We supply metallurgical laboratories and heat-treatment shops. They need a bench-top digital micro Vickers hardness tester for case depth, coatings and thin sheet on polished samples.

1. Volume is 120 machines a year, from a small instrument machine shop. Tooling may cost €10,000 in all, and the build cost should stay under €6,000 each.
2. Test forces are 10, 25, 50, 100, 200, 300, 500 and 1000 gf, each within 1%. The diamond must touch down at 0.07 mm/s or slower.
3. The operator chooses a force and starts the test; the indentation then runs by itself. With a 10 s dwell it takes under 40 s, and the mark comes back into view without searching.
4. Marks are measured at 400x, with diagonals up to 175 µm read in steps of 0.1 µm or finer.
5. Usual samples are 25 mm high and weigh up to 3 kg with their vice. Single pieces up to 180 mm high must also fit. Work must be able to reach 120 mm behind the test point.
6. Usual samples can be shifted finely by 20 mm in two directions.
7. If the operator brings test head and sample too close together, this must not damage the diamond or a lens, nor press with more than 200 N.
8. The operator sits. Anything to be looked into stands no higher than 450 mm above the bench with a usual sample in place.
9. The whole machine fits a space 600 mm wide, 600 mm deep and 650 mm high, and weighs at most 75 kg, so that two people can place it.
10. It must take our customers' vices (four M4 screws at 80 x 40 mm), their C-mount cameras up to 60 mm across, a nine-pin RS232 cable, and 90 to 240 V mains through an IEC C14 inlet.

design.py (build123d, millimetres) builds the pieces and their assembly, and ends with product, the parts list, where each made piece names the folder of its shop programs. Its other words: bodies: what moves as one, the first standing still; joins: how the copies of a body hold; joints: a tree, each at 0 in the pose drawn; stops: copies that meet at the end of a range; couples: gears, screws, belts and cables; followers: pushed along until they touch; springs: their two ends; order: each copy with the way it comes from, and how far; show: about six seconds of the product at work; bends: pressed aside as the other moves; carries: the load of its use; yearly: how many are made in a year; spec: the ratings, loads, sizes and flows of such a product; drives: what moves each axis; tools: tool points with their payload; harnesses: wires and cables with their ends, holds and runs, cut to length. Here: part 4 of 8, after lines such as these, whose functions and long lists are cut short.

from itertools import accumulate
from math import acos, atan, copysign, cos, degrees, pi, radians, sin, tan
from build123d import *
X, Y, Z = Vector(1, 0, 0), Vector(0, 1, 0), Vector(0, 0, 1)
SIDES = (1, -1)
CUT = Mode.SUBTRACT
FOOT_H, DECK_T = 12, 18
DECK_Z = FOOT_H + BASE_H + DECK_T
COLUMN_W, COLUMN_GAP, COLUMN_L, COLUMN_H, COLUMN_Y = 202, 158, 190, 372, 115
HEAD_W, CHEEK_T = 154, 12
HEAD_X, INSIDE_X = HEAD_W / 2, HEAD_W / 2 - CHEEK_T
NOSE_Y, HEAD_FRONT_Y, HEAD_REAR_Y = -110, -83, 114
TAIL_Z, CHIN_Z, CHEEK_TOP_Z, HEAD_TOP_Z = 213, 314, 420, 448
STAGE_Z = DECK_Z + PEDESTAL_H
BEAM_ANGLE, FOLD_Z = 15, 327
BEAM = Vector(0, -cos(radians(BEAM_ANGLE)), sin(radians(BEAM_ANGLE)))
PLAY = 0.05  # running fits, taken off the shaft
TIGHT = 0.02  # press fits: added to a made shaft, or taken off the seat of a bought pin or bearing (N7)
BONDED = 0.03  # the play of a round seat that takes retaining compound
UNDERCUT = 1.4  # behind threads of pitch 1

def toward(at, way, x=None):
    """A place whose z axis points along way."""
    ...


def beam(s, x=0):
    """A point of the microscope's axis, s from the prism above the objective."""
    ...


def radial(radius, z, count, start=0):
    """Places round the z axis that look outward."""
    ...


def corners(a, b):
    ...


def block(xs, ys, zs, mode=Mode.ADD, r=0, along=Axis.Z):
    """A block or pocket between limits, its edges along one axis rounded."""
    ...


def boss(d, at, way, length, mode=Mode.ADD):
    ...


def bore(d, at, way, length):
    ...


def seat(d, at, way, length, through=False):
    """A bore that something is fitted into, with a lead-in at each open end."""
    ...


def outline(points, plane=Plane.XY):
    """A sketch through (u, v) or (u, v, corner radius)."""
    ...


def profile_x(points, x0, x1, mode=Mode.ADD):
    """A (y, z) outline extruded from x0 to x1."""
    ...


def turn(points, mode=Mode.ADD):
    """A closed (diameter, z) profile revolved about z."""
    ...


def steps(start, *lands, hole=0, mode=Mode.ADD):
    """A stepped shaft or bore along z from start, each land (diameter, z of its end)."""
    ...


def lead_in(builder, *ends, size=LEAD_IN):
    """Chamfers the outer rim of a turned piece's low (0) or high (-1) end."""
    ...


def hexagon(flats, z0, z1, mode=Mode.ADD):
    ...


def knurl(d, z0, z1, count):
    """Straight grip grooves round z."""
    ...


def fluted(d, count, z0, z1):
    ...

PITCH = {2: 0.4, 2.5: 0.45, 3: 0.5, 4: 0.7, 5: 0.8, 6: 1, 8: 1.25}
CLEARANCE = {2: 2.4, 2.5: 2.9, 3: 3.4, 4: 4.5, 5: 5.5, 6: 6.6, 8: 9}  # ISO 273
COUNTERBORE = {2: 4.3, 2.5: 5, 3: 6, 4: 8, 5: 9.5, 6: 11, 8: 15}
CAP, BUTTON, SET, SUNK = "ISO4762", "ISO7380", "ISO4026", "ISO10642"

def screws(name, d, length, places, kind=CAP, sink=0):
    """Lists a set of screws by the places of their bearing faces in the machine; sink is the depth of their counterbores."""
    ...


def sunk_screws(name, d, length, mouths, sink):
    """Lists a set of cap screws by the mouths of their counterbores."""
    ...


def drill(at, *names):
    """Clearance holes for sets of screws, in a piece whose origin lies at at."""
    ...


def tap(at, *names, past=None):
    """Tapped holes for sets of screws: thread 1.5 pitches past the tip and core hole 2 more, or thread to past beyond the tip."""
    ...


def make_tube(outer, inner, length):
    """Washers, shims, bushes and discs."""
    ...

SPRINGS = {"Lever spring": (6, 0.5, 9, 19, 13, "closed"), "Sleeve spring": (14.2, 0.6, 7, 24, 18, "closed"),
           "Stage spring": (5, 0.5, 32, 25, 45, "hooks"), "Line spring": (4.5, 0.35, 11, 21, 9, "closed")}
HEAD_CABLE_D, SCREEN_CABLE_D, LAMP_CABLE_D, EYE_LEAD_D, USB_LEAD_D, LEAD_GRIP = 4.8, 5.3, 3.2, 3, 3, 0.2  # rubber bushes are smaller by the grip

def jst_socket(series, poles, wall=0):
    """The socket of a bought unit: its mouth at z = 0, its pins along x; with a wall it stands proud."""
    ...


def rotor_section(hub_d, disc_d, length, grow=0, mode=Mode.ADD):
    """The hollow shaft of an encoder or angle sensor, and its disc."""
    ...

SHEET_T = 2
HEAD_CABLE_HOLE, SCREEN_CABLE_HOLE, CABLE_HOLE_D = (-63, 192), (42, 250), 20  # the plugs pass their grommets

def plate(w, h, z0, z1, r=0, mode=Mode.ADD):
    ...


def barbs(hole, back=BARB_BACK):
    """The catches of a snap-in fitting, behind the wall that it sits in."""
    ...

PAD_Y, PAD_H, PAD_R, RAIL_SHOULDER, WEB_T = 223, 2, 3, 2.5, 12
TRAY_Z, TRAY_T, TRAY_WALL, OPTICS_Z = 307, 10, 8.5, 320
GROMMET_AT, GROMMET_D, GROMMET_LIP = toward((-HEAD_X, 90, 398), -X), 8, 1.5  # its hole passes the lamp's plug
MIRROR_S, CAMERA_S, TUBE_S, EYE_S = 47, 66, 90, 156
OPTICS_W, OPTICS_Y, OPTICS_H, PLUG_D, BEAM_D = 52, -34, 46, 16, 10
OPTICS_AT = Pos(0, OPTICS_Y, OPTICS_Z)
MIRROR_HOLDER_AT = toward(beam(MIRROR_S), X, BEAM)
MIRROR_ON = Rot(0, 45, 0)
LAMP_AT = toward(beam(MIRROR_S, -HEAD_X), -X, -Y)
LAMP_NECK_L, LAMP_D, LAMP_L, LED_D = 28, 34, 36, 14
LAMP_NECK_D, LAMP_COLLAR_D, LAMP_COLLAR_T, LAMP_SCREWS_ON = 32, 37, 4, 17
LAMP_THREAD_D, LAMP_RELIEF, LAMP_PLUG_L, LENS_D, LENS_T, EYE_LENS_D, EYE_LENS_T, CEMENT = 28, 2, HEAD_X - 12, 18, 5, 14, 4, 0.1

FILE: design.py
CONDENSER_RISE, FIELD_LENS_RISE, EYE_LENS_RISE = 4, 1.3, 0.7  # of the convex faces; the ocular has a focal length of 25, and its focus on the lines
LAMP_HOUSING_AT = LAMP_AT * Pos(0, 0, LAMP_NECK_L)
LED_FACE, LED_T, LAMP_FLOOR, CARRIER_RIM, CARRIER_CONE = 13, 1.6, 25, 3, 20  # the centring screws bear on a cone and press the carrier on the floor, in heat paste
CARRIER_FACE, CARRIER_SLOPE, LAMP_SCREW_TIP_D = LED_FACE + LED_T, tan(radians(CARRIER_CONE)), 2.3
LAMP_SCREW_R = LED_D / 2 + (LAMP_SCREWS_ON + LAMP_SCREW_TIP_D / 2 - CARRIER_FACE) * CARRIER_SLOPE
LAMP_LEAD_ON, LAMP_BUSH_L, LED_PAD_R = toward((-LAMP_D / 2, 0, 14), -X), 5.5, 5
PRISM_SLIDE_AT = toward(beam(CAMERA_S), X, BEAM)
PRISM_TRAVEL, PRISM_SLIDE_END, PRISM_SEAT, PULL_OFFSET, PRISM_STOP_X, STOP_GROOVE_W = 14, -15, 4, 4.5, 22, 3.1
PRISM_RING_ON, PRISM_RING_CORD, PRISM_RING_ROOT, PRISM_RING_W = -8, 1, 14.3, 1.5  # an O-ring keeps the slide where it is put
STOP_GROOVE_ON = Rot(0, 0, BEAM_ANGLE) * toward((0, 1.8 - PLUG_D / 2, PRISM_STOP_X + PRISM_TRAVEL / 2), -Y, Z)
STOP_GROOVE_RUN = PRISM_TRAVEL + 3 - STOP_GROOVE_W
PULL_ROD_AT = toward(beam(CAMERA_S + PULL_OFFSET, PRISM_SLIDE_END), -X)
CAMERA_AT = Pos(0, beam(CAMERA_S).Y, OPTICS_Z + OPTICS_H)
C_MOUNT_D, C_MOUNT_PITCH, C_MOUNT_L, PORT_D, PORT_CAP_H = 25.4, 25.4 / 32, 4, 31, 6  # C-mount
RELAY_D, RELAY_T, CAMERA_BORE = 12, 3, 11  # the lens that makes the camera parfocal with the eyepiece
C_MOUNT_Z, WELL_D, WELL_FLOOR_T = 443.5, 72, 1.5  # the shoulder stands proud in a shallow well that takes a camera up to 70 across
WELL_AT = Pos(0, CAMERA_AT.position.Y, C_MOUNT_Z - 0.2)
CAP_GRIP_D, CAP_GRIP_R, CAP_GRIP_DEEP = 12, 24, 4  # for two fingertips
CAMERA_L = C_MOUNT_Z - OPTICS_Z - OPTICS_H
TUBE_AT = toward(beam(TUBE_S), BEAM, X)
TUBE_FLANGE_D, EYE_BORE, BARREL_L = 44, 23.2, 22  # ISO 10937 eyepiece bore
FRICTION_GROOVE_D, FRICTION_W, FRICTION_BACK = 20.8, 2, (4, 18)  # two O-rings centre the eyepiece and hold it against a finger on its drums
BARREL_PLAY, EYE_TUBE_D = 0.02, 30
# a screw under the tube runs in a groove of the barrel: it ends the quarter turn both ways, and keeps the eyepiece in
EYE_TURN, EYE_STOP_BACK, EYE_STOP_D, EYE_GROOVE_W, EYE_GROOVE_FLOOR = 90, 11, 3, 3.1, 7.2
EYE_GROOVES_ON = [toward(side * EYE_GROOVE_FLOOR - Z * EYE_STOP_BACK + run * (EYE_GROOVE_W - EYE_STOP_D) / 2, side, run) for side, run in ((-Y, X), (X, -Y))]
OPTICS_BOLT_X, OPTICS_BOLTS_Y, PLUG_SCREW_X, EYE_BOLTS = 18, (-58, -73), 19, corners(11, 18)
EYE_SOCKET_AT, EYE_SOCKET_D, EYE_SOCKET_OUT, EYE_SOCKET_IN, FRONT_WALL = toward((34, NOSE_Y, 340), -Y, X) * Rot(0, 0, -15), 8, 4, 12, 4  # M8, from inside
EYE_PLUG_D, EYE_PLUG_OUT, EYE_PLUG_L, EYE_PLUG_NOSE = 9, 14, 16, (6, 6)

# measuring eyepiece: x to the right, y up, z toward the eye
EYE_AT = toward(beam(EYE_S), BEAM, X)
EYE_W, EYE_H, EYE_ARCH, EYE_BACK, EYE_FRONT, EYE_COVER_T = 68, 43, 7.5, -13, 7, 6
EYE_STOP_SINK = 0.6
EYE_STOP_AT = EYE_AT * toward((0, EYE_STOP_SINK - EYE_TUBE_D / 2, EYE_BACK - EYE_STOP_BACK), -Y)
ROOM_W, ROOM_H, ROOM_FLOOR = 60, 30, -7
FRAME_W, CHANNEL_W, CHANNEL_H, CHANNEL_R, CHANNEL_FLOOR, FIELD_D = 48, 38, 26, 1.6, -3, 12
SLIDES_CLEAR = 0.12  # of line carriage and slide under the cover; both run in damping grease
LINE_PLATE_W, LINE_PLATE_H, LINE_PLATE_T, LINE_GAP = 24, 14, 1, 0.1
FRAME_TRAVEL, LINE_TRAVEL, DRUM_PITCH = 2.5, 8, 0.5  # 8 mm is 200 microns at 40x
LINES_X = FRAME_TRAVEL - LINE_TRAVEL / 2  # the reference line goes from the left corner of the largest indent to 1 past the field's centre
EYE_RIGHT, EYE_LEFT = (EYE_AT * toward((0, 0, 0), X * s, Z) for s in SIDES)
ENCODER_X, ENCODER_L, ENCODER_D, DRUM_D, DRUM_L = EYE_W / 2 + FRAME_TRAVEL, 30, 31, 32, 20
ENCODER_AT = EYE_RIGHT * Pos(0, 0, ENCODER_X)
OVERTRAVEL = 0.5  # the measuring line passes through the reference line by a whole turn
RIGHT_DRUM_AT = ENCODER_AT * Pos(0, 0, ENCODER_L + OVERTRAVEL)
NOSE_D, NOSE_HEAD_D, NOSE_LIP = 8, 14, 1  # the measuring screw's bronze nut joins housing and carriage
DRUM_WAY_D, DRUM_SKIRT_L, DRUM_BORE_L, DRUM_GUIDE_D, DRUM_GUIDE_L = 26, 12.5, 16, 22, 4  # an acetal ring on the drum's skirt keeps the hand's side load off the thread
LINE_PLATE_X, CORNER_RELIEF = LINES_X - LINE_PLATE_W / 2, 3.4  # both line plates are cemented against a shoulder

ENCODER_CASE_D, ENCODER_CASE_L, ENCODER_SEAT, SCREW_FLAT = 24, 12, 5, 1.5
ENCODER_ROTOR = (8, ENCODER_CASE_D - 6, ENCODER_CASE_L)  # hub, disc, length
ENCODER_CASE_AT = ENCODER_AT * Pos(0, 0, ENCODER_SEAT)
ENCODER_SOCKET_ON = toward((0, ENCODER_CASE_D / 2, ENCODER_CASE_L / 2), Y, Z)  # sunk in the rim, facing the lead box
DRUM_PIN_D, DRUM_PIN_L = 2, 4
DRUM_PIN_ON = toward((0, (DRUM_PIN_L - ENCODER_D) / 2, ENCODER_L - 3), -Y)
SLIDE_START, SLIDE_END = 2 * OVERTRAVEL - CHANNEL_W / 2, CHANNEL_W / 2 - LINE_TRAVEL
MEASURING_SCREW_AT = EYE_RIGHT * Pos(0, 0, SLIDE_END)
DRUM_BUSH_AT, DRUM_BUSH_L = EYE_LEFT * Pos(0, 0, EYE_W / 2), 21
LEFT_DRUM_AT = EYE_LEFT * Pos(0, 0, FRAME_W / 2)
EYE_COVER_AT = EYE_AT * Pos(0, 0, EYE_FRONT)
OCULAR_BOSS, OCULAR_L, EYE_CUP_D, EYE_CUP_DEEP = 12, 21, 22, 3
FOCUS_IN, FOCUS_OUT = 3, 1  # -5 to +1.5 dioptres
OCULAR_BOSS_D, OCULAR_D, PUPIL_D = 35, 31, 11
FIELD_LENS_SEAT, EYE_LENS_SEAT, FOCUS_THREAD_D, FOCUS_SHANK_L, BARREL_SEAT_D = -3, OCULAR_L - EYE_CUP_DEEP - 1.5, 24, 9.5, 18
FOCUS_RING_AT = EYE_COVER_AT * Pos(0, 0, OCULAR_BOSS + FOCUS_OUT)
BUTTON_X = 19
BUTTON_ON = toward((BUTTON_X, -EYE_H / 2, 0), -Y)
BUTTON_D, BUTTON_L, BUTTON_POCKET = 7, 2.5, 5.5  # behind the stem its leads have a room of their own, walled off from the carriage
LEAD_BOX_W, LEAD_BOX_H, LEAD_BOX_L, LEAD_BOX_R, LEAD_Z, LEAD_DROP, BUTTON_WIRE_DROP = 18, 29, 25, 4, 11, 22, 17.5
WIRE_SLEEVE_AT, WIRE_SLEEVE_L, BUTTON_WAY_D = EYE_AT * toward((EYE_W / 2, -BUTTON_WIRE_DROP, 0), -X), 8, 2.5  # grips the button's wires before its tags
BOX_PLUG_ON = toward((0, LEAD_BOX_H, LEAD_Z), Y)
# an elbow grips the lead and lays it into one open turn behind the encoder, which unwinds as the eyepiece turns
LEAD_HOLE_D, ELBOW_R, ELBOW_STEM, ELBOW_NOSE, ELBOW_ANGLE, EYE_LOOP_R, EYE_LOOP_STEP = 4.5, 11, 4, 2, 30, 26, 3
ELBOW_AT = ENCODER_AT * toward((-LEAD_BOX_W / 2, LEAD_DROP, LEAD_Z), -X, -Z) * Rot(0, 0, ELBOW_ANGLE)
DRUM_COLLAR_D, DRUM_COLLAR_L, TIP_RELIEF = 4.8, 3.3, 1  # M3 collars on the tips of both screws stop them from coming out
RIGHT_TIP, LEFT_TIP = DRUM_COLLAR_L + 0.2, (ROOM_W - FRAME_W) / 2 - FRAME_TRAVEL
DRUM_COLLARS_AT = [MEASURING_SCREW_AT * Pos(0, 0, RIGHT_TIP - DRUM_COLLAR_L), LEFT_DRUM_AT * Pos(0, 0, LEFT_TIP - DRUM_COLLAR_L)]
FOCUS_GROOVE = 5.5
LEFT_NECK = (EYE_W - FRAME_W) / 2 + DRUM_BUSH_L + FRAME_TRAVEL
FOCUS_GRIP, RIGHT_GRIP, LEFT_GRIP = (33, 40, 4, 15), (DRUM_D, 40, 0, DRUM_L), (18, 24, LEFT_NECK, LEFT_NECK + 10)  # diameter, flutes, from, to
FINE_THREAD_END, LEFT_THREAD_END, LEFT_NECK_D = 20, 20, 6
NOSE_END, NUT_THREAD_L = CHANNEL_W / 2 - ENCODER_X, 8
LINE_SPRING_SEAT, LINE_SPRING_L, LINE_SPRING_Y, LINE_SPRING_Z = SPRINGS["Line spring"][0] + 0.3, SPRINGS["Line spring"][4], 9.2, 2
LINE_SPRINGS_ON = [toward((x, s * LINE_SPRING_Y, LINE_SPRING_Z), X) for x in (ROOM_W / 2 - LINE_SPRING_L, -CHANNEL_W / 2) for s in SIDES]

screws("Optics screw", 4, 12, [toward((s * OPTICS_BOLT_X, y, CHIN_Z), -Z) for s in SIDES for y in OPTICS_BOLTS_Y], SUNK)
screws("Plug screw", 4, 20, [Pos(beam(MIRROR_S, s * PLUG_SCREW_X) + Z * (PLUG_D / 2 - PLAY / 2 + 20)) for s in SIDES], SET)
screws("Prism stop screw", 3, 12, [Pos(beam(CAMERA_S, PRISM_STOP_X) + Z * (PLUG_D / 2 - 1.5 + 12))], SET, 5)
screws("Lamp screw", 3, 20, [LAMP_HOUSING_AT * p for p in radial(LAMP_SCREW_R + 20, LAMP_SCREWS_ON, 3, -30)], SET)
sunk_screws("Eyepiece screw", 2, 20, [EYE_AT * toward((x, y, EYE_BACK), -Z) for x, y in EYE_BOLTS], 3.2)
screws("Eyepiece stop screw", EYE_STOP_D, 4, [EYE_STOP_AT], sink=EYE_STOP_SINK)
screws("Focus stop screw", 2, 6, [FOCUS_RING_AT * toward((0, -17, FOCUS_OUT + 1 - FOCUS_GROOVE), -Y)], SET, 1)
screws("Nose screw", 2, 2.5, [EYE_AT * Pos((FRAME_W + CHANNEL_W) / 4, 0, 6.5 - PLAY / 2)], SET, 1)
screws("Drum screw", 3, 10, [RIGHT_DRUM_AT * toward((11.5, 0, 12), X)], SET, 5)
screws("Encoder screw", 3, 3, [ENCODER_AT * toward((-15, 0, 11), -X)], SET, 2)


def make_optics_block():
    face = beam(TUBE_S) - OPTICS_AT.position
    lean, chin = tan(radians(BEAM_ANGLE)), 15
    front = HEAD_FRONT_Y - OPTICS_Y + 0.5
    with BuildPart() as optics:
        profile_x([(0, 0), (0, OPTICS_H), (face.Y + (OPTICS_H - face.Z) * lean, OPTICS_H), (face.Y + (chin - face.Z) * lean, chin), (front, chin), (front, 0)],
                  -OPTICS_W / 2, OPTICS_W / 2)
        with Locations(OPTICS_AT.inverse() * TUBE_AT):
            steps(-TUBE_S, (BEAM_D, -10), (19, -8), (20, 0), mode=CUT)  # M20 x 1
        with Locations([OPTICS_AT.inverse() * p for p in (MIRROR_HOLDER_AT, PRISM_SLIDE_AT)]):
            seat(PLUG_D, (0, 0, -OPTICS_W / 2), Z, OPTICS_W)
        with Locations(OPTICS_AT.inverse() * CAMERA_AT):
            steps(-18, (BEAM_D, -9.5), (15, -7.5), (16, 0), mode=CUT)  # M16 x 1
        tap(OPTICS_AT, "Optics screw")
        tap(OPTICS_AT, "Plug screw", "Prism stop screw", past=1)
    return optics.part


def make_mirror_holder():
    with BuildPart() as holder:
        steps(-6, (PLUG_D - PLAY, OPTICS_W / 2), (PLUG_D + 3, OPTICS_W / 2 + 3))
        with Locations(MIRROR_ON):
            plate(2 * PLUG_D, 2 * PLUG_D, -PLUG_D, 1, mode=CUT)
        bore(BEAM_D - 1, (-PLUG_D, 0, 0), X, 2 * PLUG_D)
        plate(2 * PLUG_D, 1.5, OPTICS_W / 2 + 1.5, OPTICS_W / 2 + 3, mode=CUT)
    return holder.part


def make_prism_slide():
    with BuildPart() as slide:
        steps(PRISM_SLIDE_END, (PLUG_D - PLAY, 41))
        steps(PRISM_RING_ON - PRISM_RING_W / 2, (PLUG_D, PRISM_RING_ON + PRISM_RING_W / 2), hole=PRISM_RING_ROOT, mode=CUT)
        bore(BEAM_D, (-PLUG_D, 0, 0), X, 2 * PLUG_D)
        block((-PLUG_D, PLUG_D), (-PLUG_D, PRISM_SEAT), (PRISM_TRAVEL - 5.1, PRISM_TRAVEL + 5.1), CUT)
        with BuildSketch(Plane(STOP_GROOVE_ON)):
            SlotCenterToCenter(STOP_GROOVE_RUN, STOP_GROOVE_W)
        extrude(amount=2, mode=CUT)
        with Locations((PULL_OFFSET, 0, PRISM_SLIDE_END)):
            steps(0, (3, 6), (2.5, 7.5), mode=CUT)
    return slide.part


def make_camera_prism():
    half = PRISM_SEAT * tan(radians(45 + BEAM_ANGLE / 2))
    with BuildPart() as prism:
        extrude(outline([(-half, PRISM_SEAT), (half, -PRISM_SEAT), (half, PRISM_SEAT)]), amount=5, both=True)
    return prism.part


def make_pull_rod():
    out = HEAD_X + PRISM_SLIDE_END + 0.5
    with BuildPart() as rod:
        steps(-5, (3, -1), (2.3, 0), (4, out + 2), (9, out + 7))
        lead_in(rod, 0, -1)
    return rod.part


def make_camera_tube():
    with BuildPart() as tube:
        steps(-6, (16, -2), (14.6, 0), (22, CAMERA_L - 3), (30, CAMERA_L), (24.2, CAMERA_L + 1.2), (C_MOUNT_D, CAMERA_L + C_MOUNT_L), hole=CAMERA_BORE)
        lead_in(tube, 0, -1)
        bore(RELAY_D, (0, 0, RELAY_T), -Z, 3 * RELAY_T)
    return tube.part


def make_port_cap():
    with BuildPart() as cap:
        steps(0, (WELL_D - 1, PORT_CAP_H))
        lead_in(cap, -1, size=C_MOUNT_Z + PORT_CAP_H - HEAD_TOP_Z)
        steps(0, (C_MOUNT_D, C_MOUNT_L), (C_MOUNT_D - C_MOUNT_PITCH, C_MOUNT_L + 1.2), mode=CUT)
        with PolarLocations(CAP_GRIP_R, 2):
            bore(CAP_GRIP_D, (0, 0, PORT_CAP_H), -Z, CAP_GRIP_DEEP)
    return cap.part


def make_lamp_tube():
    lens = LAMP_NECK_L + LAMP_RELIEF
    with BuildPart() as tube:  # M28 x 1
        steps(-LAMP_PLUG_L, (PLUG_D - PLAY, 0), (LAMP_NECK_D, LAMP_NECK_L - LAMP_COLLAR_T), (LAMP_COLLAR_D, LAMP_NECK_L),
              (LAMP_THREAD_D - UNDERCUT, lens), (LAMP_THREAD_D, lens + LENS_T))
        lead_in(tube, 0, -1)
        steps(-LAMP_PLUG_L, (FIELD_D, lens), (LENS_D, lens + LENS_T), mode=CUT)  # seat of the condenser
    return tube.part


def make_lamp_housing():
    with BuildPart() as housing:
        steps(0, (LAMP_D, LAMP_L))
        chamfer(housing.edges().sort_by(Axis.Z)[-1], 1)
        steps(0, (LAMP_THREAD_D, 9), (LAMP_THREAD_D - 1, 11), (LAMP_THREAD_D - 2, LAMP_FLOOR), mode=CUT)  # M28 x 1
        with Locations(LAMP_LEAD_ON):
            bore(5, (0, 0, 0), -Z, 6)
        tap(LAMP_HOUSING_AT, "Lamp screw", past=0)
    return housing.part


def make_led():
    with BuildPart() as led:
        steps(-3, (5, 0), (LED_D, LED_T))
    return led.part


def make_heat_carrier():
    rim = LAMP_FLOOR - CARRIER_RIM
    with BuildPart() as carrier:
        turn([(0, CARRIER_FACE), (LED_D, CARRIER_FACE), (LED_D + 2 * (rim - CARRIER_FACE) * CARRIER_SLOPE, rim), (0, rim)])
        extrude(carrier.faces().sort_by(Axis.Z)[-1], amount=CARRIER_RIM)
    return carrier.part


def make_grommet():
    with BuildPart() as grommet:  # split, and closed round the lamp's cable, which it grips
        steps(-CHEEK_T - GROMMET_LIP, (GROMMET_D + 1.2, -CHEEK_T), (GROMMET_D, 0), (11, 2.5), hole=LAMP_CABLE_D - LEAD_GRIP)
    return grommet.part


def make_lead_bush():
    with BuildPart() as bush:
        steps(-LAMP_BUSH_L, (5.8, 1 - LAMP_BUSH_L), (5, 0), (7, 1), hole=LAMP_CABLE_D - LEAD_GRIP)
    return bush.part


def make_eyepiece_tube():
    end = EYE_S + EYE_BACK - TUBE_S
    with BuildPart() as tube:
        turn([(14, -6), (20, -6), (20, -2), (18.6, -2), (18.6, 0), (28, 0), (28, 13), (TUBE_FLANGE_D, 13), (TUBE_FLANGE_D, 31), (EYE_TUBE_D, 36), (EYE_TUBE_D, end),
              (EYE_BORE + 1, end), (EYE_BORE, end - 1), (EYE_BORE, end - 25), (14, end - 25)])
        lead_in(tube, 0)
        with Locations(TUBE_AT.inverse() * EYE_STOP_AT):
            bore(COUNTERBORE[EYE_STOP_D], (0, 0, 0), Z, EYE_STOP_SINK)
        tap(TUBE_AT, "Eyepiece stop screw", past=0)
    return tube.part


def make_eye_socket():
    with BuildPart() as socket:  # IEC 61076-2-104, fastened by a nut in front
        steps(-EYE_SOCKET_IN, (EYE_SOCKET_D, -FRONT_WALL - 2), (10.5, -FRONT_WALL), (EYE_SOCKET_D, EYE_SOCKET_OUT))
        bore(EYE_PLUG_NOSE[0], (0, 0, EYE_SOCKET_OUT), -Z, EYE_PLUG_NOSE[1] + 1)
    return socket.part


def make_eye_plug():
    nose_d, nose_l = EYE_PLUG_NOSE
    with BuildPart() as plug:
        steps(EYE_SOCKET_OUT - nose_l, (nose_d, EYE_SOCKET_OUT), (EYE_PLUG_D + 1, EYE_PLUG_OUT - EYE_PLUG_D / 2), (EYE_PLUG_D, EYE_PLUG_OUT + EYE_PLUG_D / 2))
        lead_in(plug, -1, size=1)
        with Locations(toward((0, 0, EYE_PLUG_OUT), X)):
            turn([(0, 0), (EYE_PLUG_D - 2.5, 0), (EYE_PLUG_D - 2.5, EYE_PLUG_L / 2), (LEAD_HOLE_D, EYE_PLUG_L), (0, EYE_PLUG_L)])
    return plug.part


def make_eyepiece_body():
    w, h = EYE_W / 2, EYE_H / 2
    with BuildPart() as body:
        with BuildSketch(Plane.XY.offset(EYE_BACK)) as face:
            with BuildLine():
                Polyline((-w, h), (-w, -h), (w, -h), (w, h))
                ThreePointArc((w, h), (0, h + EYE_ARCH), (-w, h))
            make_face()
            fillet(face.vertices(), 2)
        extrude(amount=EYE_FRONT - EYE_BACK)
        plate(ROOM_W, ROOM_H, ROOM_FLOOR, EYE_FRONT, 3, CUT)
        bore(BARREL_SEAT_D, (0, 0, EYE_BACK), Z, ROOM_FLOOR - EYE_BACK)  # the barrel is bonded in at its stop, with the lines square to the stage
        bore(NOSE_D + 0.2, (w, 0, 0), -X, 5)
        bore(BUTTON_WAY_D, (w, -BUTTON_WIRE_DROP, 0), -X, w - BUTTON_X)
        bore(8, (-w, 0, 0), X, 5)  # M8 x 0.75
        with Locations(BUTTON_ON):
            bore(BUTTON_D, (0, 0, 0), -Z, BUTTON_POCKET)
        drill(EYE_AT, "Eyepiece screw")
    return body.part


def make_eyepiece_cover():
    with BuildPart() as cover:
        plate(EYE_W, EYE_H, 0, EYE_COVER_T, 2)
        steps(EYE_COVER_T, (OCULAR_BOSS_D, OCULAR_BOSS))
        bore(FOCUS_THREAD_D, (0, 0, 0), Z, OCULAR_BOSS)  # M24 x 1
        tap(EYE_COVER_AT, "Eyepiece screw")
        tap(EYE_COVER_AT, "Focus stop screw", past=0)
    return cover.part


def make_focus_ring():
    grip_d, count, low, high = FOCUS_GRIP
    with BuildPart() as focus:
        steps(-FOCUS_SHANK_L, (FOCUS_THREAD_D, -FOCUS_GROOVE), (FOCUS_THREAD_D - 3, FOCUS_IN - FOCUS_OUT), (OCULAR_D - 1, low), (grip_d, high), (OCULAR_D, OCULAR_L))
        chamfer(focus.edges().sort_by(Axis.Z)[-1], 1)
        steps(-FOCUS_SHANK_L, (LENS_D, FIELD_LENS_SEAT), (EYE_LENS_D, EYE_LENS_SEAT), (PUPIL_D, OCULAR_L - EYE_CUP_DEEP), (EYE_CUP_D, OCULAR_L), mode=CUT)
        chamfer(focus.edges().group_by(Axis.Z)[-1].sort_by(SortBy.RADIUS)[0], EYE_CUP_DEEP - 0.5)
        fluted(*FOCUS_GRIP)
    return focus.part


def make_eyepiece_barrel():
    with BuildPart() as barrel:
        steps(-BARREL_L, (EYE_BORE - BARREL_PLAY, 0), (BARREL_SEAT_D - BONDED, 5.5), hole=FIELD_D)  # its bore is the field stop
        for back in FRICTION_BACK:
            steps(-back - FRICTION_W / 2, (EYE_BORE, FRICTION_W / 2 - back), hole=FRICTION_GROOVE_D, mode=CUT)
        lead_in(barrel, 0, -1)
        for leg in EYE_GROOVES_ON:
            with BuildSketch(Plane(leg)), Locations((EYE_BORE / 4, 0)):
                SlotCenterToCenter(EYE_BORE / 2, EYE_GROOVE_W)
            extrude(amount=EYE_BORE / 2, mode=CUT)
    return barrel.part


def make_o_ring(bore_d, root_d, cord):
    with BuildPart() as seal:
        Torus((bore_d + root_d) / 4, cord / 2)
    return seal.part


def window(x, travel):
    """The opening about x that leaves the field clear over this travel."""
    with BuildSketch(Plane.XY.offset(ROOM_FLOOR)) as opening, Locations((x, 0)):
        SlotCenterToCenter(travel, FIELD_D)
    extrude(opening.sketch, amount=EYE_FRONT - ROOM_FLOOR, mode=CUT)


def line_plate_seat(side):
    """The seat of a line plate below (-1) or above (1) the channel's floor; a cross groove clears the plate's corners at the shoulder."""
    half, depth = (LINE_PLATE_H + LINE_GAP) / 2, (CHANNEL_FLOOR, CHANNEL_FLOOR + side * (LINE_PLATE_T + LINE_GAP))
    block((LINE_PLATE_X, CHANNEL_W / 2), (-half, half), depth, CUT, CHANNEL_R)
    block((LINE_PLATE_X, LINE_PLATE_X + CORNER_RELIEF), [s * (half + CORNER_RELIEF / 2) for s in SIDES], depth, CUT, CHANNEL_R)


def make_line_carriage():
    with BuildPart() as frame:  # carries both lines
        plate(FRAME_W, ROOM_H - PLAY, ROOM_FLOOR, EYE_FRONT - SLIDES_CLEAR)
        plate(CHANNEL_W, CHANNEL_H, CHANNEL_FLOOR, EYE_FRONT, CHANNEL_R, CUT)
        line_plate_seat(-1)
        window(0, 2 * FRAME_TRAVEL)
        bore(NOSE_D, (FRAME_W / 2, 0, 0), -X, (FRAME_W - CHANNEL_W) / 2)
        with Locations(LINE_SPRINGS_ON[:2]):
            bore(LINE_SPRING_SEAT, (0, 0, 0), Z, 5)
        tap(EYE_AT, "Nose screw", past=1)
    return frame.part


def make_line_slide():
    with BuildPart() as slide:  # carries the measuring line
        block((SLIDE_START, SLIDE_END), ((PLAY - CHANNEL_H) / 2, (CHANNEL_H - PLAY) / 2), (CHANNEL_FLOOR, EYE_FRONT - SLIDES_CLEAR), r=2.2)
        line_plate_seat(1)
        window(-LINE_TRAVEL / 2, LINE_TRAVEL + 2 * FRAME_TRAVEL)
        with Locations(LINE_SPRINGS_ON[2:]):
            bore(LINE_SPRING_SEAT, (0, 0, 0), Z, LINE_SPRING_L)
    return slide.part


def make_line_plate():
    with BuildPart() as glass:  # its line is in the middle
        plate(LINE_PLATE_W, LINE_PLATE_H, -LINE_PLATE_T / 2, LINE_PLATE_T / 2)
    return glass.part


def make_measuring_nut():
    with BuildPart() as nut:  # M4 x 0.5, lapped with its screw and filled with instrument grease
        steps(NOSE_END, (NOSE_D - PLAY, NOSE_LIP), (NOSE_HEAD_D + TIGHT, ENCODER_SEAT))
        lead_in(nut, 0)
        steps(NOSE_END, (5, NOSE_END + RIGHT_TIP), (4, NOSE_END + RIGHT_TIP + NUT_THREAD_L), (4.5, ENCODER_SEAT), mode=CUT)
    return nut.part


def make_encoder_housing():
    with BuildPart() as housing:
        steps(0, (ENCODER_D, ENCODER_L))
        with BuildSketch() as lead_box:
            Circle(ENCODER_D / 2)
            Rectangle(LEAD_BOX_W, LEAD_BOX_H, align=(Align.CENTER, Align.MIN))
            fillet(lead_box.vertices().group_by(Axis.Y)[-2], 3.2)  # the cutter's radius
        extrude(amount=LEAD_BOX_L)
        fillet(housing.edges().filter_by(Axis.X).group_by(Axis.Y)[-1], LEAD_BOX_R)
        steps(0, (NOSE_D + 0.5, NOSE_LIP), (NOSE_HEAD_D, ENCODER_SEAT), (ENCODER_CASE_D + 0.1, ENCODER_SEAT + ENCODER_CASE_L),
              (DRUM_WAY_D, ENCODER_L), mode=CUT)  # seats of nut and encoder, then the drum's guide
        with Locations(BOX_PLUG_ON):  # ways of the leads
            steps(-LEAD_BOX_H, (9.25, -4.5), (10, 0), mode=CUT)
        bore(LEAD_HOLE_D, (0, LEAD_DROP, LEAD_Z), -X, LEAD_BOX_W / 2)
        bore(3, (0, BUTTON_WIRE_DROP, 0), Z, LEAD_Z)
        with Locations(DRUM_PIN_ON):
            bore(DRUM_PIN_D - TIGHT, (0, 0, -1), Z, DRUM_PIN_L)
        tap(ENCODER_AT, "Encoder screw", past=1)
    return housing.part


def make_encoder():
    with BuildPart() as case:
        steps(0, (ENCODER_CASE_D, ENCODER_CASE_L))
        rotor_section(*ENCODER_ROTOR, PLAY, CUT)
        with Locations(ENCODER_SOCKET_ON):
            jst_socket("SH", 4)
    return case.part


def make_box_plug():
    with BuildPart() as plug:
        steps(-3, (10, 0), (12, 0.8))
        hexagon(3, -1.5, 0.8, CUT)
    return plug.part


def make_encoder_lead_bush():
    with BuildPart() as bush:
        with BuildSketch():
            Circle(LEAD_HOLE_D / 2)
            Circle((EYE_LEAD_D - LEAD_GRIP) / 2, mode=CUT)
        revolve(axis=Axis((ELBOW_R, 0, 0), Y), revolution_arc=90)
        steps(-ELBOW_STEM, (LEAD_HOLE_D + LEAD_GRIP, 0), hole=EYE_LEAD_D - LEAD_GRIP)
        with Locations(toward((ELBOW_R, 0, ELBOW_R), X)):
            steps(0, (LEAD_HOLE_D, ELBOW_NOSE), hole=EYE_LEAD_D - LEAD_GRIP)
    return bush.part


def make_measuring_screw():
    end = ENCODER_X + ENCODER_L + OVERTRAVEL + DRUM_BORE_L - SLIDE_END
    with BuildPart() as screw:  # M4 x 0.5
        steps(0, (3, RIGHT_TIP - TIP_RELIEF), (2.3, RIGHT_TIP), (4, FINE_THREAD_END), (3.3, FINE_THREAD_END + 1), (4 - PLAY, end))
        block((SCREW_FLAT, 3), (-3, 3), (FINE_THREAD_END + 2, end), CUT)  # drives the encoder over the whole travel, and takes the drum's screw
    return screw.part


def make_right_drum():
    with BuildPart() as drum:
        steps(-DRUM_SKIRT_L, (DRUM_GUIDE_D + 3 * TIGHT, DRUM_GUIDE_L - DRUM_SKIRT_L), (DRUM_WAY_D - 0.4, 0), (DRUM_D, DRUM_L))
        chamfer(drum.edges().sort_by(Axis.Z)[-1], 0.8)
        lead_in(drum, 0)
        steps(-DRUM_SKIRT_L, (4, DRUM_BORE_L), mode=CUT)
        fluted(*RIGHT_GRIP)
        tap(RIGHT_DRUM_AT, "Drum screw", past=1)
    return drum.part


def make_drum_guide():
    return make_tube(DRUM_WAY_D - 2 * PLAY, DRUM_GUIDE_D, DRUM_GUIDE_L)  # pressing it on takes up half of this play


def make_drum_bush():
    with BuildPart() as bush:
        steps(-4, (8, -1.2), (7, 0), (14, DRUM_BUSH_L))
        steps(-4, (4, 8), (LEFT_NECK_D, DRUM_BUSH_L), mode=CUT)  # M4 x 0.5, then the guide of the neck
    return bush.part


def make_left_drum():
    grip_d, count, neck, end = LEFT_GRIP
    with BuildPart() as drum:
        steps(0, (3, LEFT_TIP - TIP_RELIEF), (2.3, LEFT_TIP), (4, LEFT_THREAD_END), (3.3, LEFT_THREAD_END + 1), (LEFT_NECK_D - PLAY, neck), (grip_d, end))
        chamfer(drum.edges().sort_by(Axis.Z)[-1], 1)
        fluted(*LEFT_GRIP)
    return drum.part


def make_drum_collar():
    return make_tube(DRUM_COLLAR_D, 3, DRUM_COLLAR_L)


def make_clip(groove, outer, thickness):
    with BuildPart() as clip:  # DIN 6799
        steps(0, (outer, thickness), hole=groove)
        block((-outer, 0), (-0.42 * groove, 0.42 * groove), (0, thickness), CUT)
    return clip.part


def make_button():
    with BuildPart() as button:
        steps(-BUTTON_L, (BUTTON_D - CEMENT, 0), (14, 2), (11, 4.5))
    return button.part


# ---------------------------------------------------------------- XY stage: each axis is laid out with its micrometer toward -y
STAGE_W, STAGE_TRAVEL, PLATE_GAP, PLATE_T = 100, 25, 0.5, (11, 10.5, 11.5)
LOWER_AT, MIDDLE_AT, UPPER_AT = (Pos(0, 0, STAGE_Z + sum(PLATE_T[:k]) + k * PLATE_GAP) for k in range(3))
X_WAYS, Y_WAYS = MIDDLE_AT * Pos(0, 0, -PLATE_GAP / 2) * Rot(0, 0, 90), UPPER_AT * Pos(0, 0, -PLATE_GAP / 2)
WAYS = (X_WAYS, Y_WAYS)
WAY_X, WAY_W, WAY_L, WAY_SEAT, WAY_HOLES = 26, 6, 90, 3.15, (-37.5, 0, 37.5)  # crossed roller ways, size 2
FIXED_WAY_BOLTS, MOVING_WAY_BOLTS = ([(s * (WAY_X + side * WAY_W / 2), y) for s in SIDES for y in WAY_HOLES] for side in SIDES)
KEY_HOLE_D, SPRING_WAY_W = 4, 8
CLAMP_HOLES, CLAMP_THREAD_D, CLAMP_THREAD_L = corners(40, 20), 4, 6.5  # blind, for a vice or a sheet holder
WAYS_AT = [ways * Rot(0, 0, a) * Pos(WAY_X, 0) for ways in WAYS for a in (0, 180)]
PRELOAD_L, PRELOAD_PITCH, PRELOAD_ROOM = 6, 25, 0.3  # four set screws press one fixed way of each axis, which stands clear of its wall, against its rollers
PRELOADS_AT = [[ways * toward((s * (WAY_X + WAY_W + PRELOAD_L), WAY_HOLES[0] + k * PRELOAD_PITCH, -2.1), X * s) for k in range(4)] for ways, s in zip(WAYS, SIDES)]
BRACKET_REACH, STEM_D, STEM_L, ANVIL_T, ANVIL_W, MICROMETER_PITCH = 33, 10, 10, 8, 14, 0.5
MICROMETER_D, SLEEVE_L, SLEEVE_NUT_L = 6.5, 40, 12
THIMBLE_FLOOR = SLEEVE_L + STAGE_TRAVEL / 2
SPINDLE_DROPS, Y_SPINDLE_X, X_FOOT, Y_FOOT = (6.25, 2.25), -11, -5, -8.5
ANVILS_AT = [X_WAYS * Pos(0, -STAGE_W / 2), Y_WAYS * Pos(Y_SPINDLE_X, -STAGE_W / 2)]
X_SPINDLE, Y_SPINDLE = (at * Pos(0, 0, -drop) for at, drop in zip(ANVILS_AT, SPINDLE_DROPS))
MICROMETERS_AT = [at * toward((0, -BRACKET_REACH, 0), -Y, X) for at in (X_SPINDLE, Y_SPINDLE)]
SPRING_LINES = [X_WAYS * Pos(-12, 0), Y_WAYS * Pos(8, 0)]
ANCHOR_Y, STOP_PIN_Y, STAGE_PIN_D = -30, 18, 3
ANCHOR_PINS_AT = [at * Pos(0, ANCHOR_Y, -7.25) for at in SPRING_LINES]
STOP_PINS_AT = [at * Pos(0, STOP_PIN_Y, -WAY_SEAT - 1) for at in SPRING_LINES]
LOCK_AT = toward((STAGE_W / 2, -39, MIDDLE_AT.position.Z + 7.5), X, Y)
LOCK_GAP, STRIP_T, INDEX_T = 0.1, 0.3, 1
STRIP_GAP, STRIP_WASHER = 0.3, (5, 2.2)  # ISO 7089 washers hold lock strip and index clear of the plates that they pass; the lock screw bends the strip shut
LOCK_STRIP_AT = LOCK_AT * Pos(0, 0, STRIP_GAP)
STAGE_BOLTS, BRACKET_BOLTS, ANVIL_BOLT_X, WAY_GRIP = [(-s * 4, s * 37.5) for s in SIDES], (12.5, 19.5), 3.5, 4.5
STAGE_INDEX_AT = toward((39.5, -STAGE_W / 2 - STRIP_GAP, MIDDLE_AT.position.Z + 7), -Y, X)
STRIP_HOLES_AT, INDEX_HOLES_AT = [LOCK_STRIP_AT * Pos(x, 10) for x in (-4, 10)], [STAGE_INDEX_AT * Pos(s * ANVIL_BOLT_X, 0) for s in SIDES]

screws("Stage screw", 4, 12, [LOWER_AT * Pos(x, y, 3.5) for x, y in STAGE_BOLTS], sink=8)
for axis, ways, preloads in zip("XY", WAYS, PRELOADS_AT):
    screws(f"{axis} preload screw", 2, PRELOAD_L, preloads, SET, STAGE_W / 2 - WAY_X - WAY_W - PRELOAD_L)
    screws(f"{axis} fixed way screw", 3, 10, [ways * toward((x, y, -WAY_SEAT - WAY_GRIP), -Z) for x, y in FIXED_WAY_BOLTS], sink=WAY_GRIP)
    screws(f"{axis} moving way screw", 3, 10, [ways * Pos(x, y, WAY_SEAT + WAY_GRIP) for x, y in MOVING_WAY_BOLTS], sink=WAY_GRIP)
sunk_screws("X bracket screw", 3, 30, [X_SPINDLE * toward((x, -BRACKET_REACH, X_FOOT + 4), -Y) for x in BRACKET_BOLTS], 8)
sunk_screws("Y bracket screw", 3, 30, [Y_SPINDLE * toward((-x, -BRACKET_REACH, Y_FOOT + 4), -Y) for x in BRACKET_BOLTS], 8)
screws("Stem screw", 3, 5, [at * Pos(0, STEM_L / 2 - BRACKET_REACH, STEM_D / 2 + 5) for at in (X_SPINDLE, Y_SPINDLE)], SET, 1)
sunk_screws("Anvil screw", 2.5, 10, [at * toward((s * ANVIL_BOLT_X, -ANVIL_T, 7), -Y) for at in ANVILS_AT for s in SIDES], 2.7)
screws("Lock strip screw", 2, 5, [at * Pos(0, 0, STRIP_T) for at in STRIP_HOLES_AT])
screws("Index screw", 2, 5, [at * Pos(0, 0, INDEX_T) for at in INDEX_HOLES_AT])


def bed_of(k, at):
    """In the plate under axis k: the ways' channel, the anvil's notch, the stop slot, the spring's anchor and the holes of the preload screws."""
    with Locations(at.inverse() * WAYS[k]):
        block([SIDES[k] * x for x in (-WAY_X - WAY_W, WAY_X + WAY_W + PRELOAD_ROOM)], (-STAGE_W / 2, STAGE_W / 2), (-WAY_SEAT, 0), CUT)
    with Locations(at.inverse() * ANVILS_AT[k]):
        plate(ANVIL_W + 1, STAGE_TRAVEL + 8, -12, 0, 5.5, CUT)
    with Locations(at.inverse() * SPRING_LINES[k] * Pos(0, STOP_PIN_Y)):
        plate(STAGE_PIN_D + 0.4, STAGE_TRAVEL + STAGE_PIN_D, -WAY_SEAT - 1.5, 0, 1.5, CUT)
    with Locations(at.inverse() * ANCHOR_PINS_AT[k]):
        bore(STAGE_PIN_D - TIGHT, (0, 0, -4), Z, 12)
    with Locations([at.inverse() * p for p in PRELOADS_AT[k]]):
        steps(-PRELOAD_L, (2, 0), (2.1, STAGE_W / 2), mode=CUT)

def slide_of(k, at):
    """In the plate that axis k moves: the ways' channels on both sides of the land that backs them, the spring's groove, the stop pin's hole, and the holes by which the stage's screws go in."""
    with Locations(STAGE_BOLTS):
        bore(COUNTERBORE[4], (0, 0, 0), Z, max(PLATE_T))
    with Locations(at.inverse() * WAYS[k]):
        for s in SIDES:
            block((s * (WAY_X - WAY_W), s * (WAY_X + WAY_W + PLATE_GAP)), (-STAGE_W / 2, STAGE_W / 2), (0, WAY_SEAT), CUT)
    with Locations(at.inverse() * SPRING_LINES[k]):
        plate(SPRING_WAY_W, STAGE_W, 0, WAY_SEAT, mode=CUT)
    with Locations(at.inverse() * STOP_PINS_AT[k]):
        bore(STAGE_PIN_D - TIGHT, (0, 0, 0), Z, 13)


def make_stage_base():
    with BuildPart() as lower:
        plate(STAGE_W, STAGE_W, 0, PLATE_T[0], 1)
        bed_of(0, LOWER_AT)
        with Locations(FIXED_WAY_BOLTS):  # a key reaches the screws of the fixed Y ways through these, to reset their preload
            bore(KEY_HOLE_D, (0, 0, 0), Z, PLATE_T[0])
        drill(LOWER_AT, "Stage screw", "X fixed way screw")
        tap(LOWER_AT, "X bracket screw")
    return lower.part


def make_stage_middle():
    with BuildPart() as middle:
        plate(STAGE_W, STAGE_W, 0, PLATE_T[1], 1)
        slide_of(0, MIDDLE_AT)
        bed_of(1, MIDDLE_AT)
        with Locations(MIDDLE_AT.inverse() * LOCK_AT):
            steps(-8, (2.5, -6.5), (3, 0), mode=CUT)
        drill(MIDDLE_AT, "X moving way screw", "Y fixed way screw")
        tap(MIDDLE_AT, "Y bracket screw", "Anvil screw", "Index screw")
    return middle.part


def make_stage_top():
    with BuildPart() as upper:
        plate(STAGE_W, STAGE_W, 0, PLATE_T[2], 1)
        slide_of(1, UPPER_AT)
        with Locations([(x, y, PLATE_T[2]) for x, y in CLAMP_HOLES]):
            steps(-CLAMP_THREAD_L - 2, (CLAMP_THREAD_D - PITCH[CLAMP_THREAD_D], -CLAMP_THREAD_L), (CLAMP_THREAD_D, 0), mode=CUT)
        drill(UPPER_AT, "Y moving way screw")
        tap(UPPER_AT, "Anvil screw", "Lock strip screw")
    return upper.part


def make_way(side):
    low, gap = -side * WAY_SEAT, side * 0.01
    high = low + side * WAY_W
    with BuildPart() as way:
        profile = [(side * WAY_W, low), (side * WAY_W, high), (gap, high), (gap, side), (gap + 1, 0), (gap, -side), (gap, low)]
        extrude(outline(profile, Plane.XZ), amount=WAY_L / 2, both=True)
        for y in WAY_HOLES:
            bore(3, (side * WAY_W / 2, y, -WAY_W), Z, 2 * WAY_W)
    return way.part


def micrometer_bracket(side, foot_low, at, fixing):
    with BuildPart() as bracket:
        block((-side * 9.5, side * 24), (-BRACKET_REACH, STEM_L - BRACKET_REACH), (-10.5, 10.5), r=1, along=Axis.Y)
        block((side * 8.5, side * 24), (STEM_L - BRACKET_REACH - 1, 0), (foot_low, foot_low + 7.5))
        bore(STEM_D, (0, -BRACKET_REACH, 0), Y, STEM_L)
        drill(at, fixing)
        tap(at, "Stem screw", past=1)
    return bracket.part


def make_x_bracket():
    return micrometer_bracket(1, X_FOOT, X_SPINDLE, "X bracket screw")


def make_y_bracket():
    return micrometer_bracket(-1, Y_FOOT, Y_SPINDLE, "Y bracket screw")


def make_stage_anvil():
    with BuildPart() as anvil:
        block((-ANVIL_W / 2, ANVIL_W / 2), (-ANVIL_T, 0), (-10, 10.5))
        drill(ANVILS_AT[0], "Anvil screw")
    return anvil.part


def make_micrometer_sleeve():
    with BuildPart() as sleeve:
        steps(-STEM_L, (STEM_D, 0), (14, SLEEVE_L))
        steps(-STEM_L, (MICROMETER_D + PLAY, SLEEVE_L - SLEEVE_NUT_L), (MICROMETER_D, SLEEVE_L), mode=CUT)
        with Locations([(0, 7, 0.5 + k) for k in range(STAGE_TRAVEL + 1)]):
            block((-2, 2), (-0.2, 0.2), (-0.1, 0.1), CUT)
    return sleeve.part


def make_micrometer_thimble():
    tip = ANVIL_T - BRACKET_REACH
    with BuildPart() as thimble:
        turn([(0, tip), (MICROMETER_D, tip), (MICROMETER_D, THIMBLE_FLOOR), (14.1, THIMBLE_FLOOR), (14.1, 13), (15.5, 13), (16.5, 18), (16.5, 41), (18, 41), (18, 58),
              (15, 58), (15, 60), (17, 60), (17, 65), (13, 67), (8, 67), (8, 72), (6, 73), (0, 73)])
        knurl(18, 41, 58, 24)
        with PolarLocations(7.9, 25):
            block((-0.35, 0.5), (-0.1, 0.1), (13, 17), CUT)
    return thimble.part


def make_lock_strip():
    with BuildPart() as strip:
        block((-10, 16), (-4.5, 13), (0, STRIP_T), r=1)
        block((-15, STAGE_TRAVEL / 2 + 2), (-CLEARANCE[3] / 2, CLEARANCE[3] / 2), (0, STRIP_T), CUT, 1.6)
        drill(LOCK_STRIP_AT, "Lock strip screw")
    return strip.part


def make_lock_screw():
    with BuildPart() as screw:  # DIN 653
        steps(-6, (3, 0), (9, 4))
        knurl(9, 0, 4, 16)
    return screw.part


def make_stage_index():
    with BuildPart() as index:
        extrude(outline([(-7, 3, 1), (-7, -5), (0, -11, 0.5), (7, -5), (7, 3, 1)]), amount=INDEX_T, dir=Z)
        drill(STAGE_INDEX_AT, "Index screw")
    return index.part


# ---------------------------------------------------------------- touch screen and arm: z toward the user
SCREEN_X, SCREEN_Y, SCREEN_Z, SCREEN_W, SCREEN_H, BEZEL_T = 229, 130, 464, 218, 194, 22
WINDOW_W, WINDOW_H, BEZEL_EDGE, DISPLAY_W, DISPLAY_H = 188, 136, 1.5, 200, 158
SCREEN_AT = toward((SCREEN_X, SCREEN_Y, SCREEN_Z), -Y, X)
SCREEN_BACK_AT = SCREEN_AT * Pos(0, 0, -BEZEL_T - SHEET_T)
USB_ON, USB_W, USB_H, USB_T = toward((40, -SCREEN_H / 2, -16), -Y, X), 17, 10, 1
USB_HOLE, USB_R, USB_L, BEZEL_SILL = (15.5, 8), 3.2, 22, (SCREEN_H - DISPLAY_H) / 2 - 1
BEZEL_BOLT_X, BEZEL_BOLT_Y = SCREEN_W / 2 - 4.2, SCREEN_H / 2 - 9
BEZEL_HOLES = corners(55, BEZEL_BOLT_Y) + corners(BEZEL_BOLT_X, 45) + [(0, BEZEL_BOLT_Y)] + [(s * BEZEL_BOLT_X, 0) for s in SIDES]
BOX_W, BOX_T, BOX_FLOOR, BOX_DROP = 100, 22, 7, 10
SCREEN_BOX_AT = SCREEN_BACK_AT * Pos(0, -BOX_DROP, -BOX_T)
BOX_GLAND_ON = toward((0, 22, 0), -Z)
ARM_Z, ARM_PLATE_W, ARM_PLATE_H, ARM_STAND, ARM_RISE = 422, 50, 29, 18, 16
ARM_PLATE_T, ARM_HOLES, DISPLAY_HOLES, DISPLAY_BOARD = 4, corners(20, 10), corners(85, 65), (120, 70)
DISPLAY_SOCKET_ON, DISPLAY_USB_ON = toward((-15, -10, -23), -Z, X), toward((-5, -DISPLAY_BOARD[1] / 2, -14), -Y, X)  # on its board
ARM_Y = SCREEN_Y + BEZEL_T + SHEET_T + BOX_T + ARM_STAND
ARM_X = COLUMN_W / 2 + ARM_STAND
ARM_FEET_AT = [toward((COLUMN_W / 2, ARM_Y, ARM_Z), X, Y), toward((SCREEN_X, ARM_Y - ARM_STAND, ARM_Z), Y, -X)]
INNER_LINK_AT, OUTER_LINK_AT = toward((ARM_X, ARM_Y, ARM_Z + ARM_RISE), X, Y), toward((SCREEN_X, ARM_Y, ARM_Z + ARM_RISE), -X, -Y)
SWING_END, ARM_COLLAR_D = 40, 30  # degrees; at 45 the screen, turned and tilted, would take the machine's depth past 600
SWING_STOP_AT, SWING_STOP_BACK, SWING_STOP_H, SWING_STOP_T = ARM_FEET_AT[0] * Pos(0, ARM_RISE), 46, 38, 6
SWING_STOP_HOLES = [(35, s * 13) for s in SIDES]

screws("Bezel screw", 3, 10, [SCREEN_BACK_AT * toward((x, y, 0), -Z) for x, y in BEZEL_HOLES], BUTTON)
screws("Display screw", 3, 6, [SCREEN_BACK_AT * toward((x, y, 0), -Z) for x, y in DISPLAY_HOLES], BUTTON)
screws("Box screw", 3, 8, [SCREEN_BOX_AT * Pos(x, y, BOX_T + SHEET_T) for x, y in corners(BOX_W / 2 - 4.5, BOX_W / 2 - 4.5)])
screws("Arm screw", 4, 12, [ARM_FEET_AT[0] * Pos(x, y, ARM_PLATE_T) for x, y in ARM_HOLES])
screws("Arm box screw", 4, 10, [ARM_FEET_AT[1] * Pos(x, y, ARM_PLATE_T) for x, y in ARM_HOLES])
screws("Swing stop screw", 4, 14, [SWING_STOP_AT * Pos(x, y, SWING_STOP_T) for x, y in SWING_STOP_HOLES])


def make_bezel():
    with BuildPart() as bezel:
        plate(SCREEN_W, SCREEN_H, -BEZEL_T, 0, 5)
        plate(WINDOW_W, WINDOW_H, -3, 0, 1.5, CUT)
        chamfer(bezel.edges().group_by(Axis.Z)[-1], BEZEL_EDGE)
        plate(DISPLAY_W + 1, SCREEN_H - 2 * BEZEL_SILL, -BEZEL_T, -3, 4.5, CUT)
        with Locations(USB_ON):
            plate(*USB_HOLE, -BEZEL_SILL, 0, USB_R, CUT)
        tap(SCREEN_AT, "Bezel screw")
    return bezel.part


def make_usb_socket():
    with BuildPart() as socket:  # USB type A
        plate(USB_W, USB_H, 0, USB_T, USB_R)
        plate(USB_HOLE[0] - 0.4, USB_HOLE[1] - 0.4, -USB_L, 0, USB_R - 0.2)
        barbs(USB_HOLE, BEZEL_SILL + 0.1)
        plate(12.5, 5.1, USB_T - 9, USB_T, 0.6, CUT)
        block((-5.55, 5.55), (0.1, 1.9), (USB_T - 9, 0))  # tongue
    return socket.part


def make_display():
    with BuildPart() as display:
        plate(DISPLAY_W, DISPLAY_H, -11, -3.2, 5)
        plate(*DISPLAY_BOARD, -17, -11)
        with Locations(DISPLAY_SOCKET_ON):
            jst_socket("XH", 4, wall=1)
        with Locations(DISPLAY_USB_ON):
            jst_socket("PH", 4)
        with Locations(DISPLAY_HOLES):
            boss(7, (0, 0, -BEZEL_T), Z, 11)
        tap(SCREEN_AT, "Display screw", past=2)
    return display.part


def make_screen_back():
    with BuildPart() as back:
        plate(SCREEN_W, SCREEN_H, 0, SHEET_T, 5)
        plate(60, 40, 0, SHEET_T, 5, CUT)
        drill(SCREEN_BACK_AT, "Bezel screw", "Display screw", "Box screw")
    return back.part


def make_screen_box():
    with BuildPart() as box:
        plate(BOX_W, BOX_W, 0, BOX_T, 2)
        plate(BOX_W - 8, BOX_W - 8, BOX_FLOOR, BOX_T, 12, CUT)
        with Locations(BOX_GLAND_ON):
            bore(12, (0, 0, 0), -Z, BOX_FLOOR)
        tap(SCREEN_BOX_AT, "Box screw")
        tap(SCREEN_BOX_AT, "Arm box screw", past=1)
    return box.part


def make_arm_foot():
    with BuildPart() as foot:
        plate(ARM_PLATE_W, ARM_PLATE_H, 0, ARM_PLATE_T, 2)
        block((-14, 14), (-ARM_PLATE_H / 2, ARM_PLATE_H / 2), (2, ARM_STAND + 14), r=2, along=Axis.Y)
        with Locations(toward((0, ARM_PLATE_H / 2, ARM_STAND), Y)):
            steps(0, (8, 14.5), (14, 20.5))
        drill(ARM_FEET_AT[0], "Arm screw")
    return foot.part


def make_swing_stop():
    lean, half = radians(SWING_END), ARM_COLLAR_D / 2
    (front, low), (nose, high) = [(half * cos(lean) + s * sin(lean), ARM_STAND - half * sin(lean) + s * cos(lean)) for s in (24, 40)]
    with BuildPart() as stop:  # the inner link's collar meets its slanted face
        block((front, SWING_STOP_BACK), (-SWING_STOP_H / 2, SWING_STOP_H / 2), (0, SWING_STOP_T), r=2)
        extrude(outline([(front, 0), (front, low), (nose, high, 1), (SWING_STOP_BACK, high, 1), (SWING_STOP_BACK, 0)], Plane.XZ), amount=7, both=True)
        drill(SWING_STOP_AT, "Swing stop screw")
    return stop.part


def make_arm_link(inner):
    low = ARM_PLATE_H / 2 - ARM_RISE
    with BuildPart() as link:
        boss(26, (0, low, 0), Y, 14.5)
        block((-11, 11), (low, low + 14.5), (0, 30))
        steps(24, (24, 30), (ARM_COLLAR_D, 46))
        bore(8.05, (0, low, 0), Y, 14.5)
        if inner:
            steps(46, (22, SCREEN_X - ARM_X - 46), (16, SCREEN_X - ARM_X - 32))
        else:
            bore(16.05, (0, 0, 46), -Z, 14)
    return link.part


# ---------------------------------------------------------------- places of the clips and tie mounts, all
UNDER_DECK_Z, PLATE_Z, WEB_Y = DECK_Z - DECK_T, FOOT_H + SHEET_T, PAD_Y + PAD_H
HEAD_LANE, SCREEN_LANE, MAINS_LANE, SUPPLY_LANE, PRINTER_LANE = HEAD_CABLE_HOLE[0], SCREEN_CABLE_HOLE[0], 74, -56, -85  # x of the straight runs
# left of the worm housing the head cable turns over, and hangs in a loop that rolls between the column's web and the carriage
RISER_X, LOOP_X, RIB_GAP_X, LOOP_CLIP_Z, CLIP_SPACER_L = -66, -44, -35.5, 232, 30
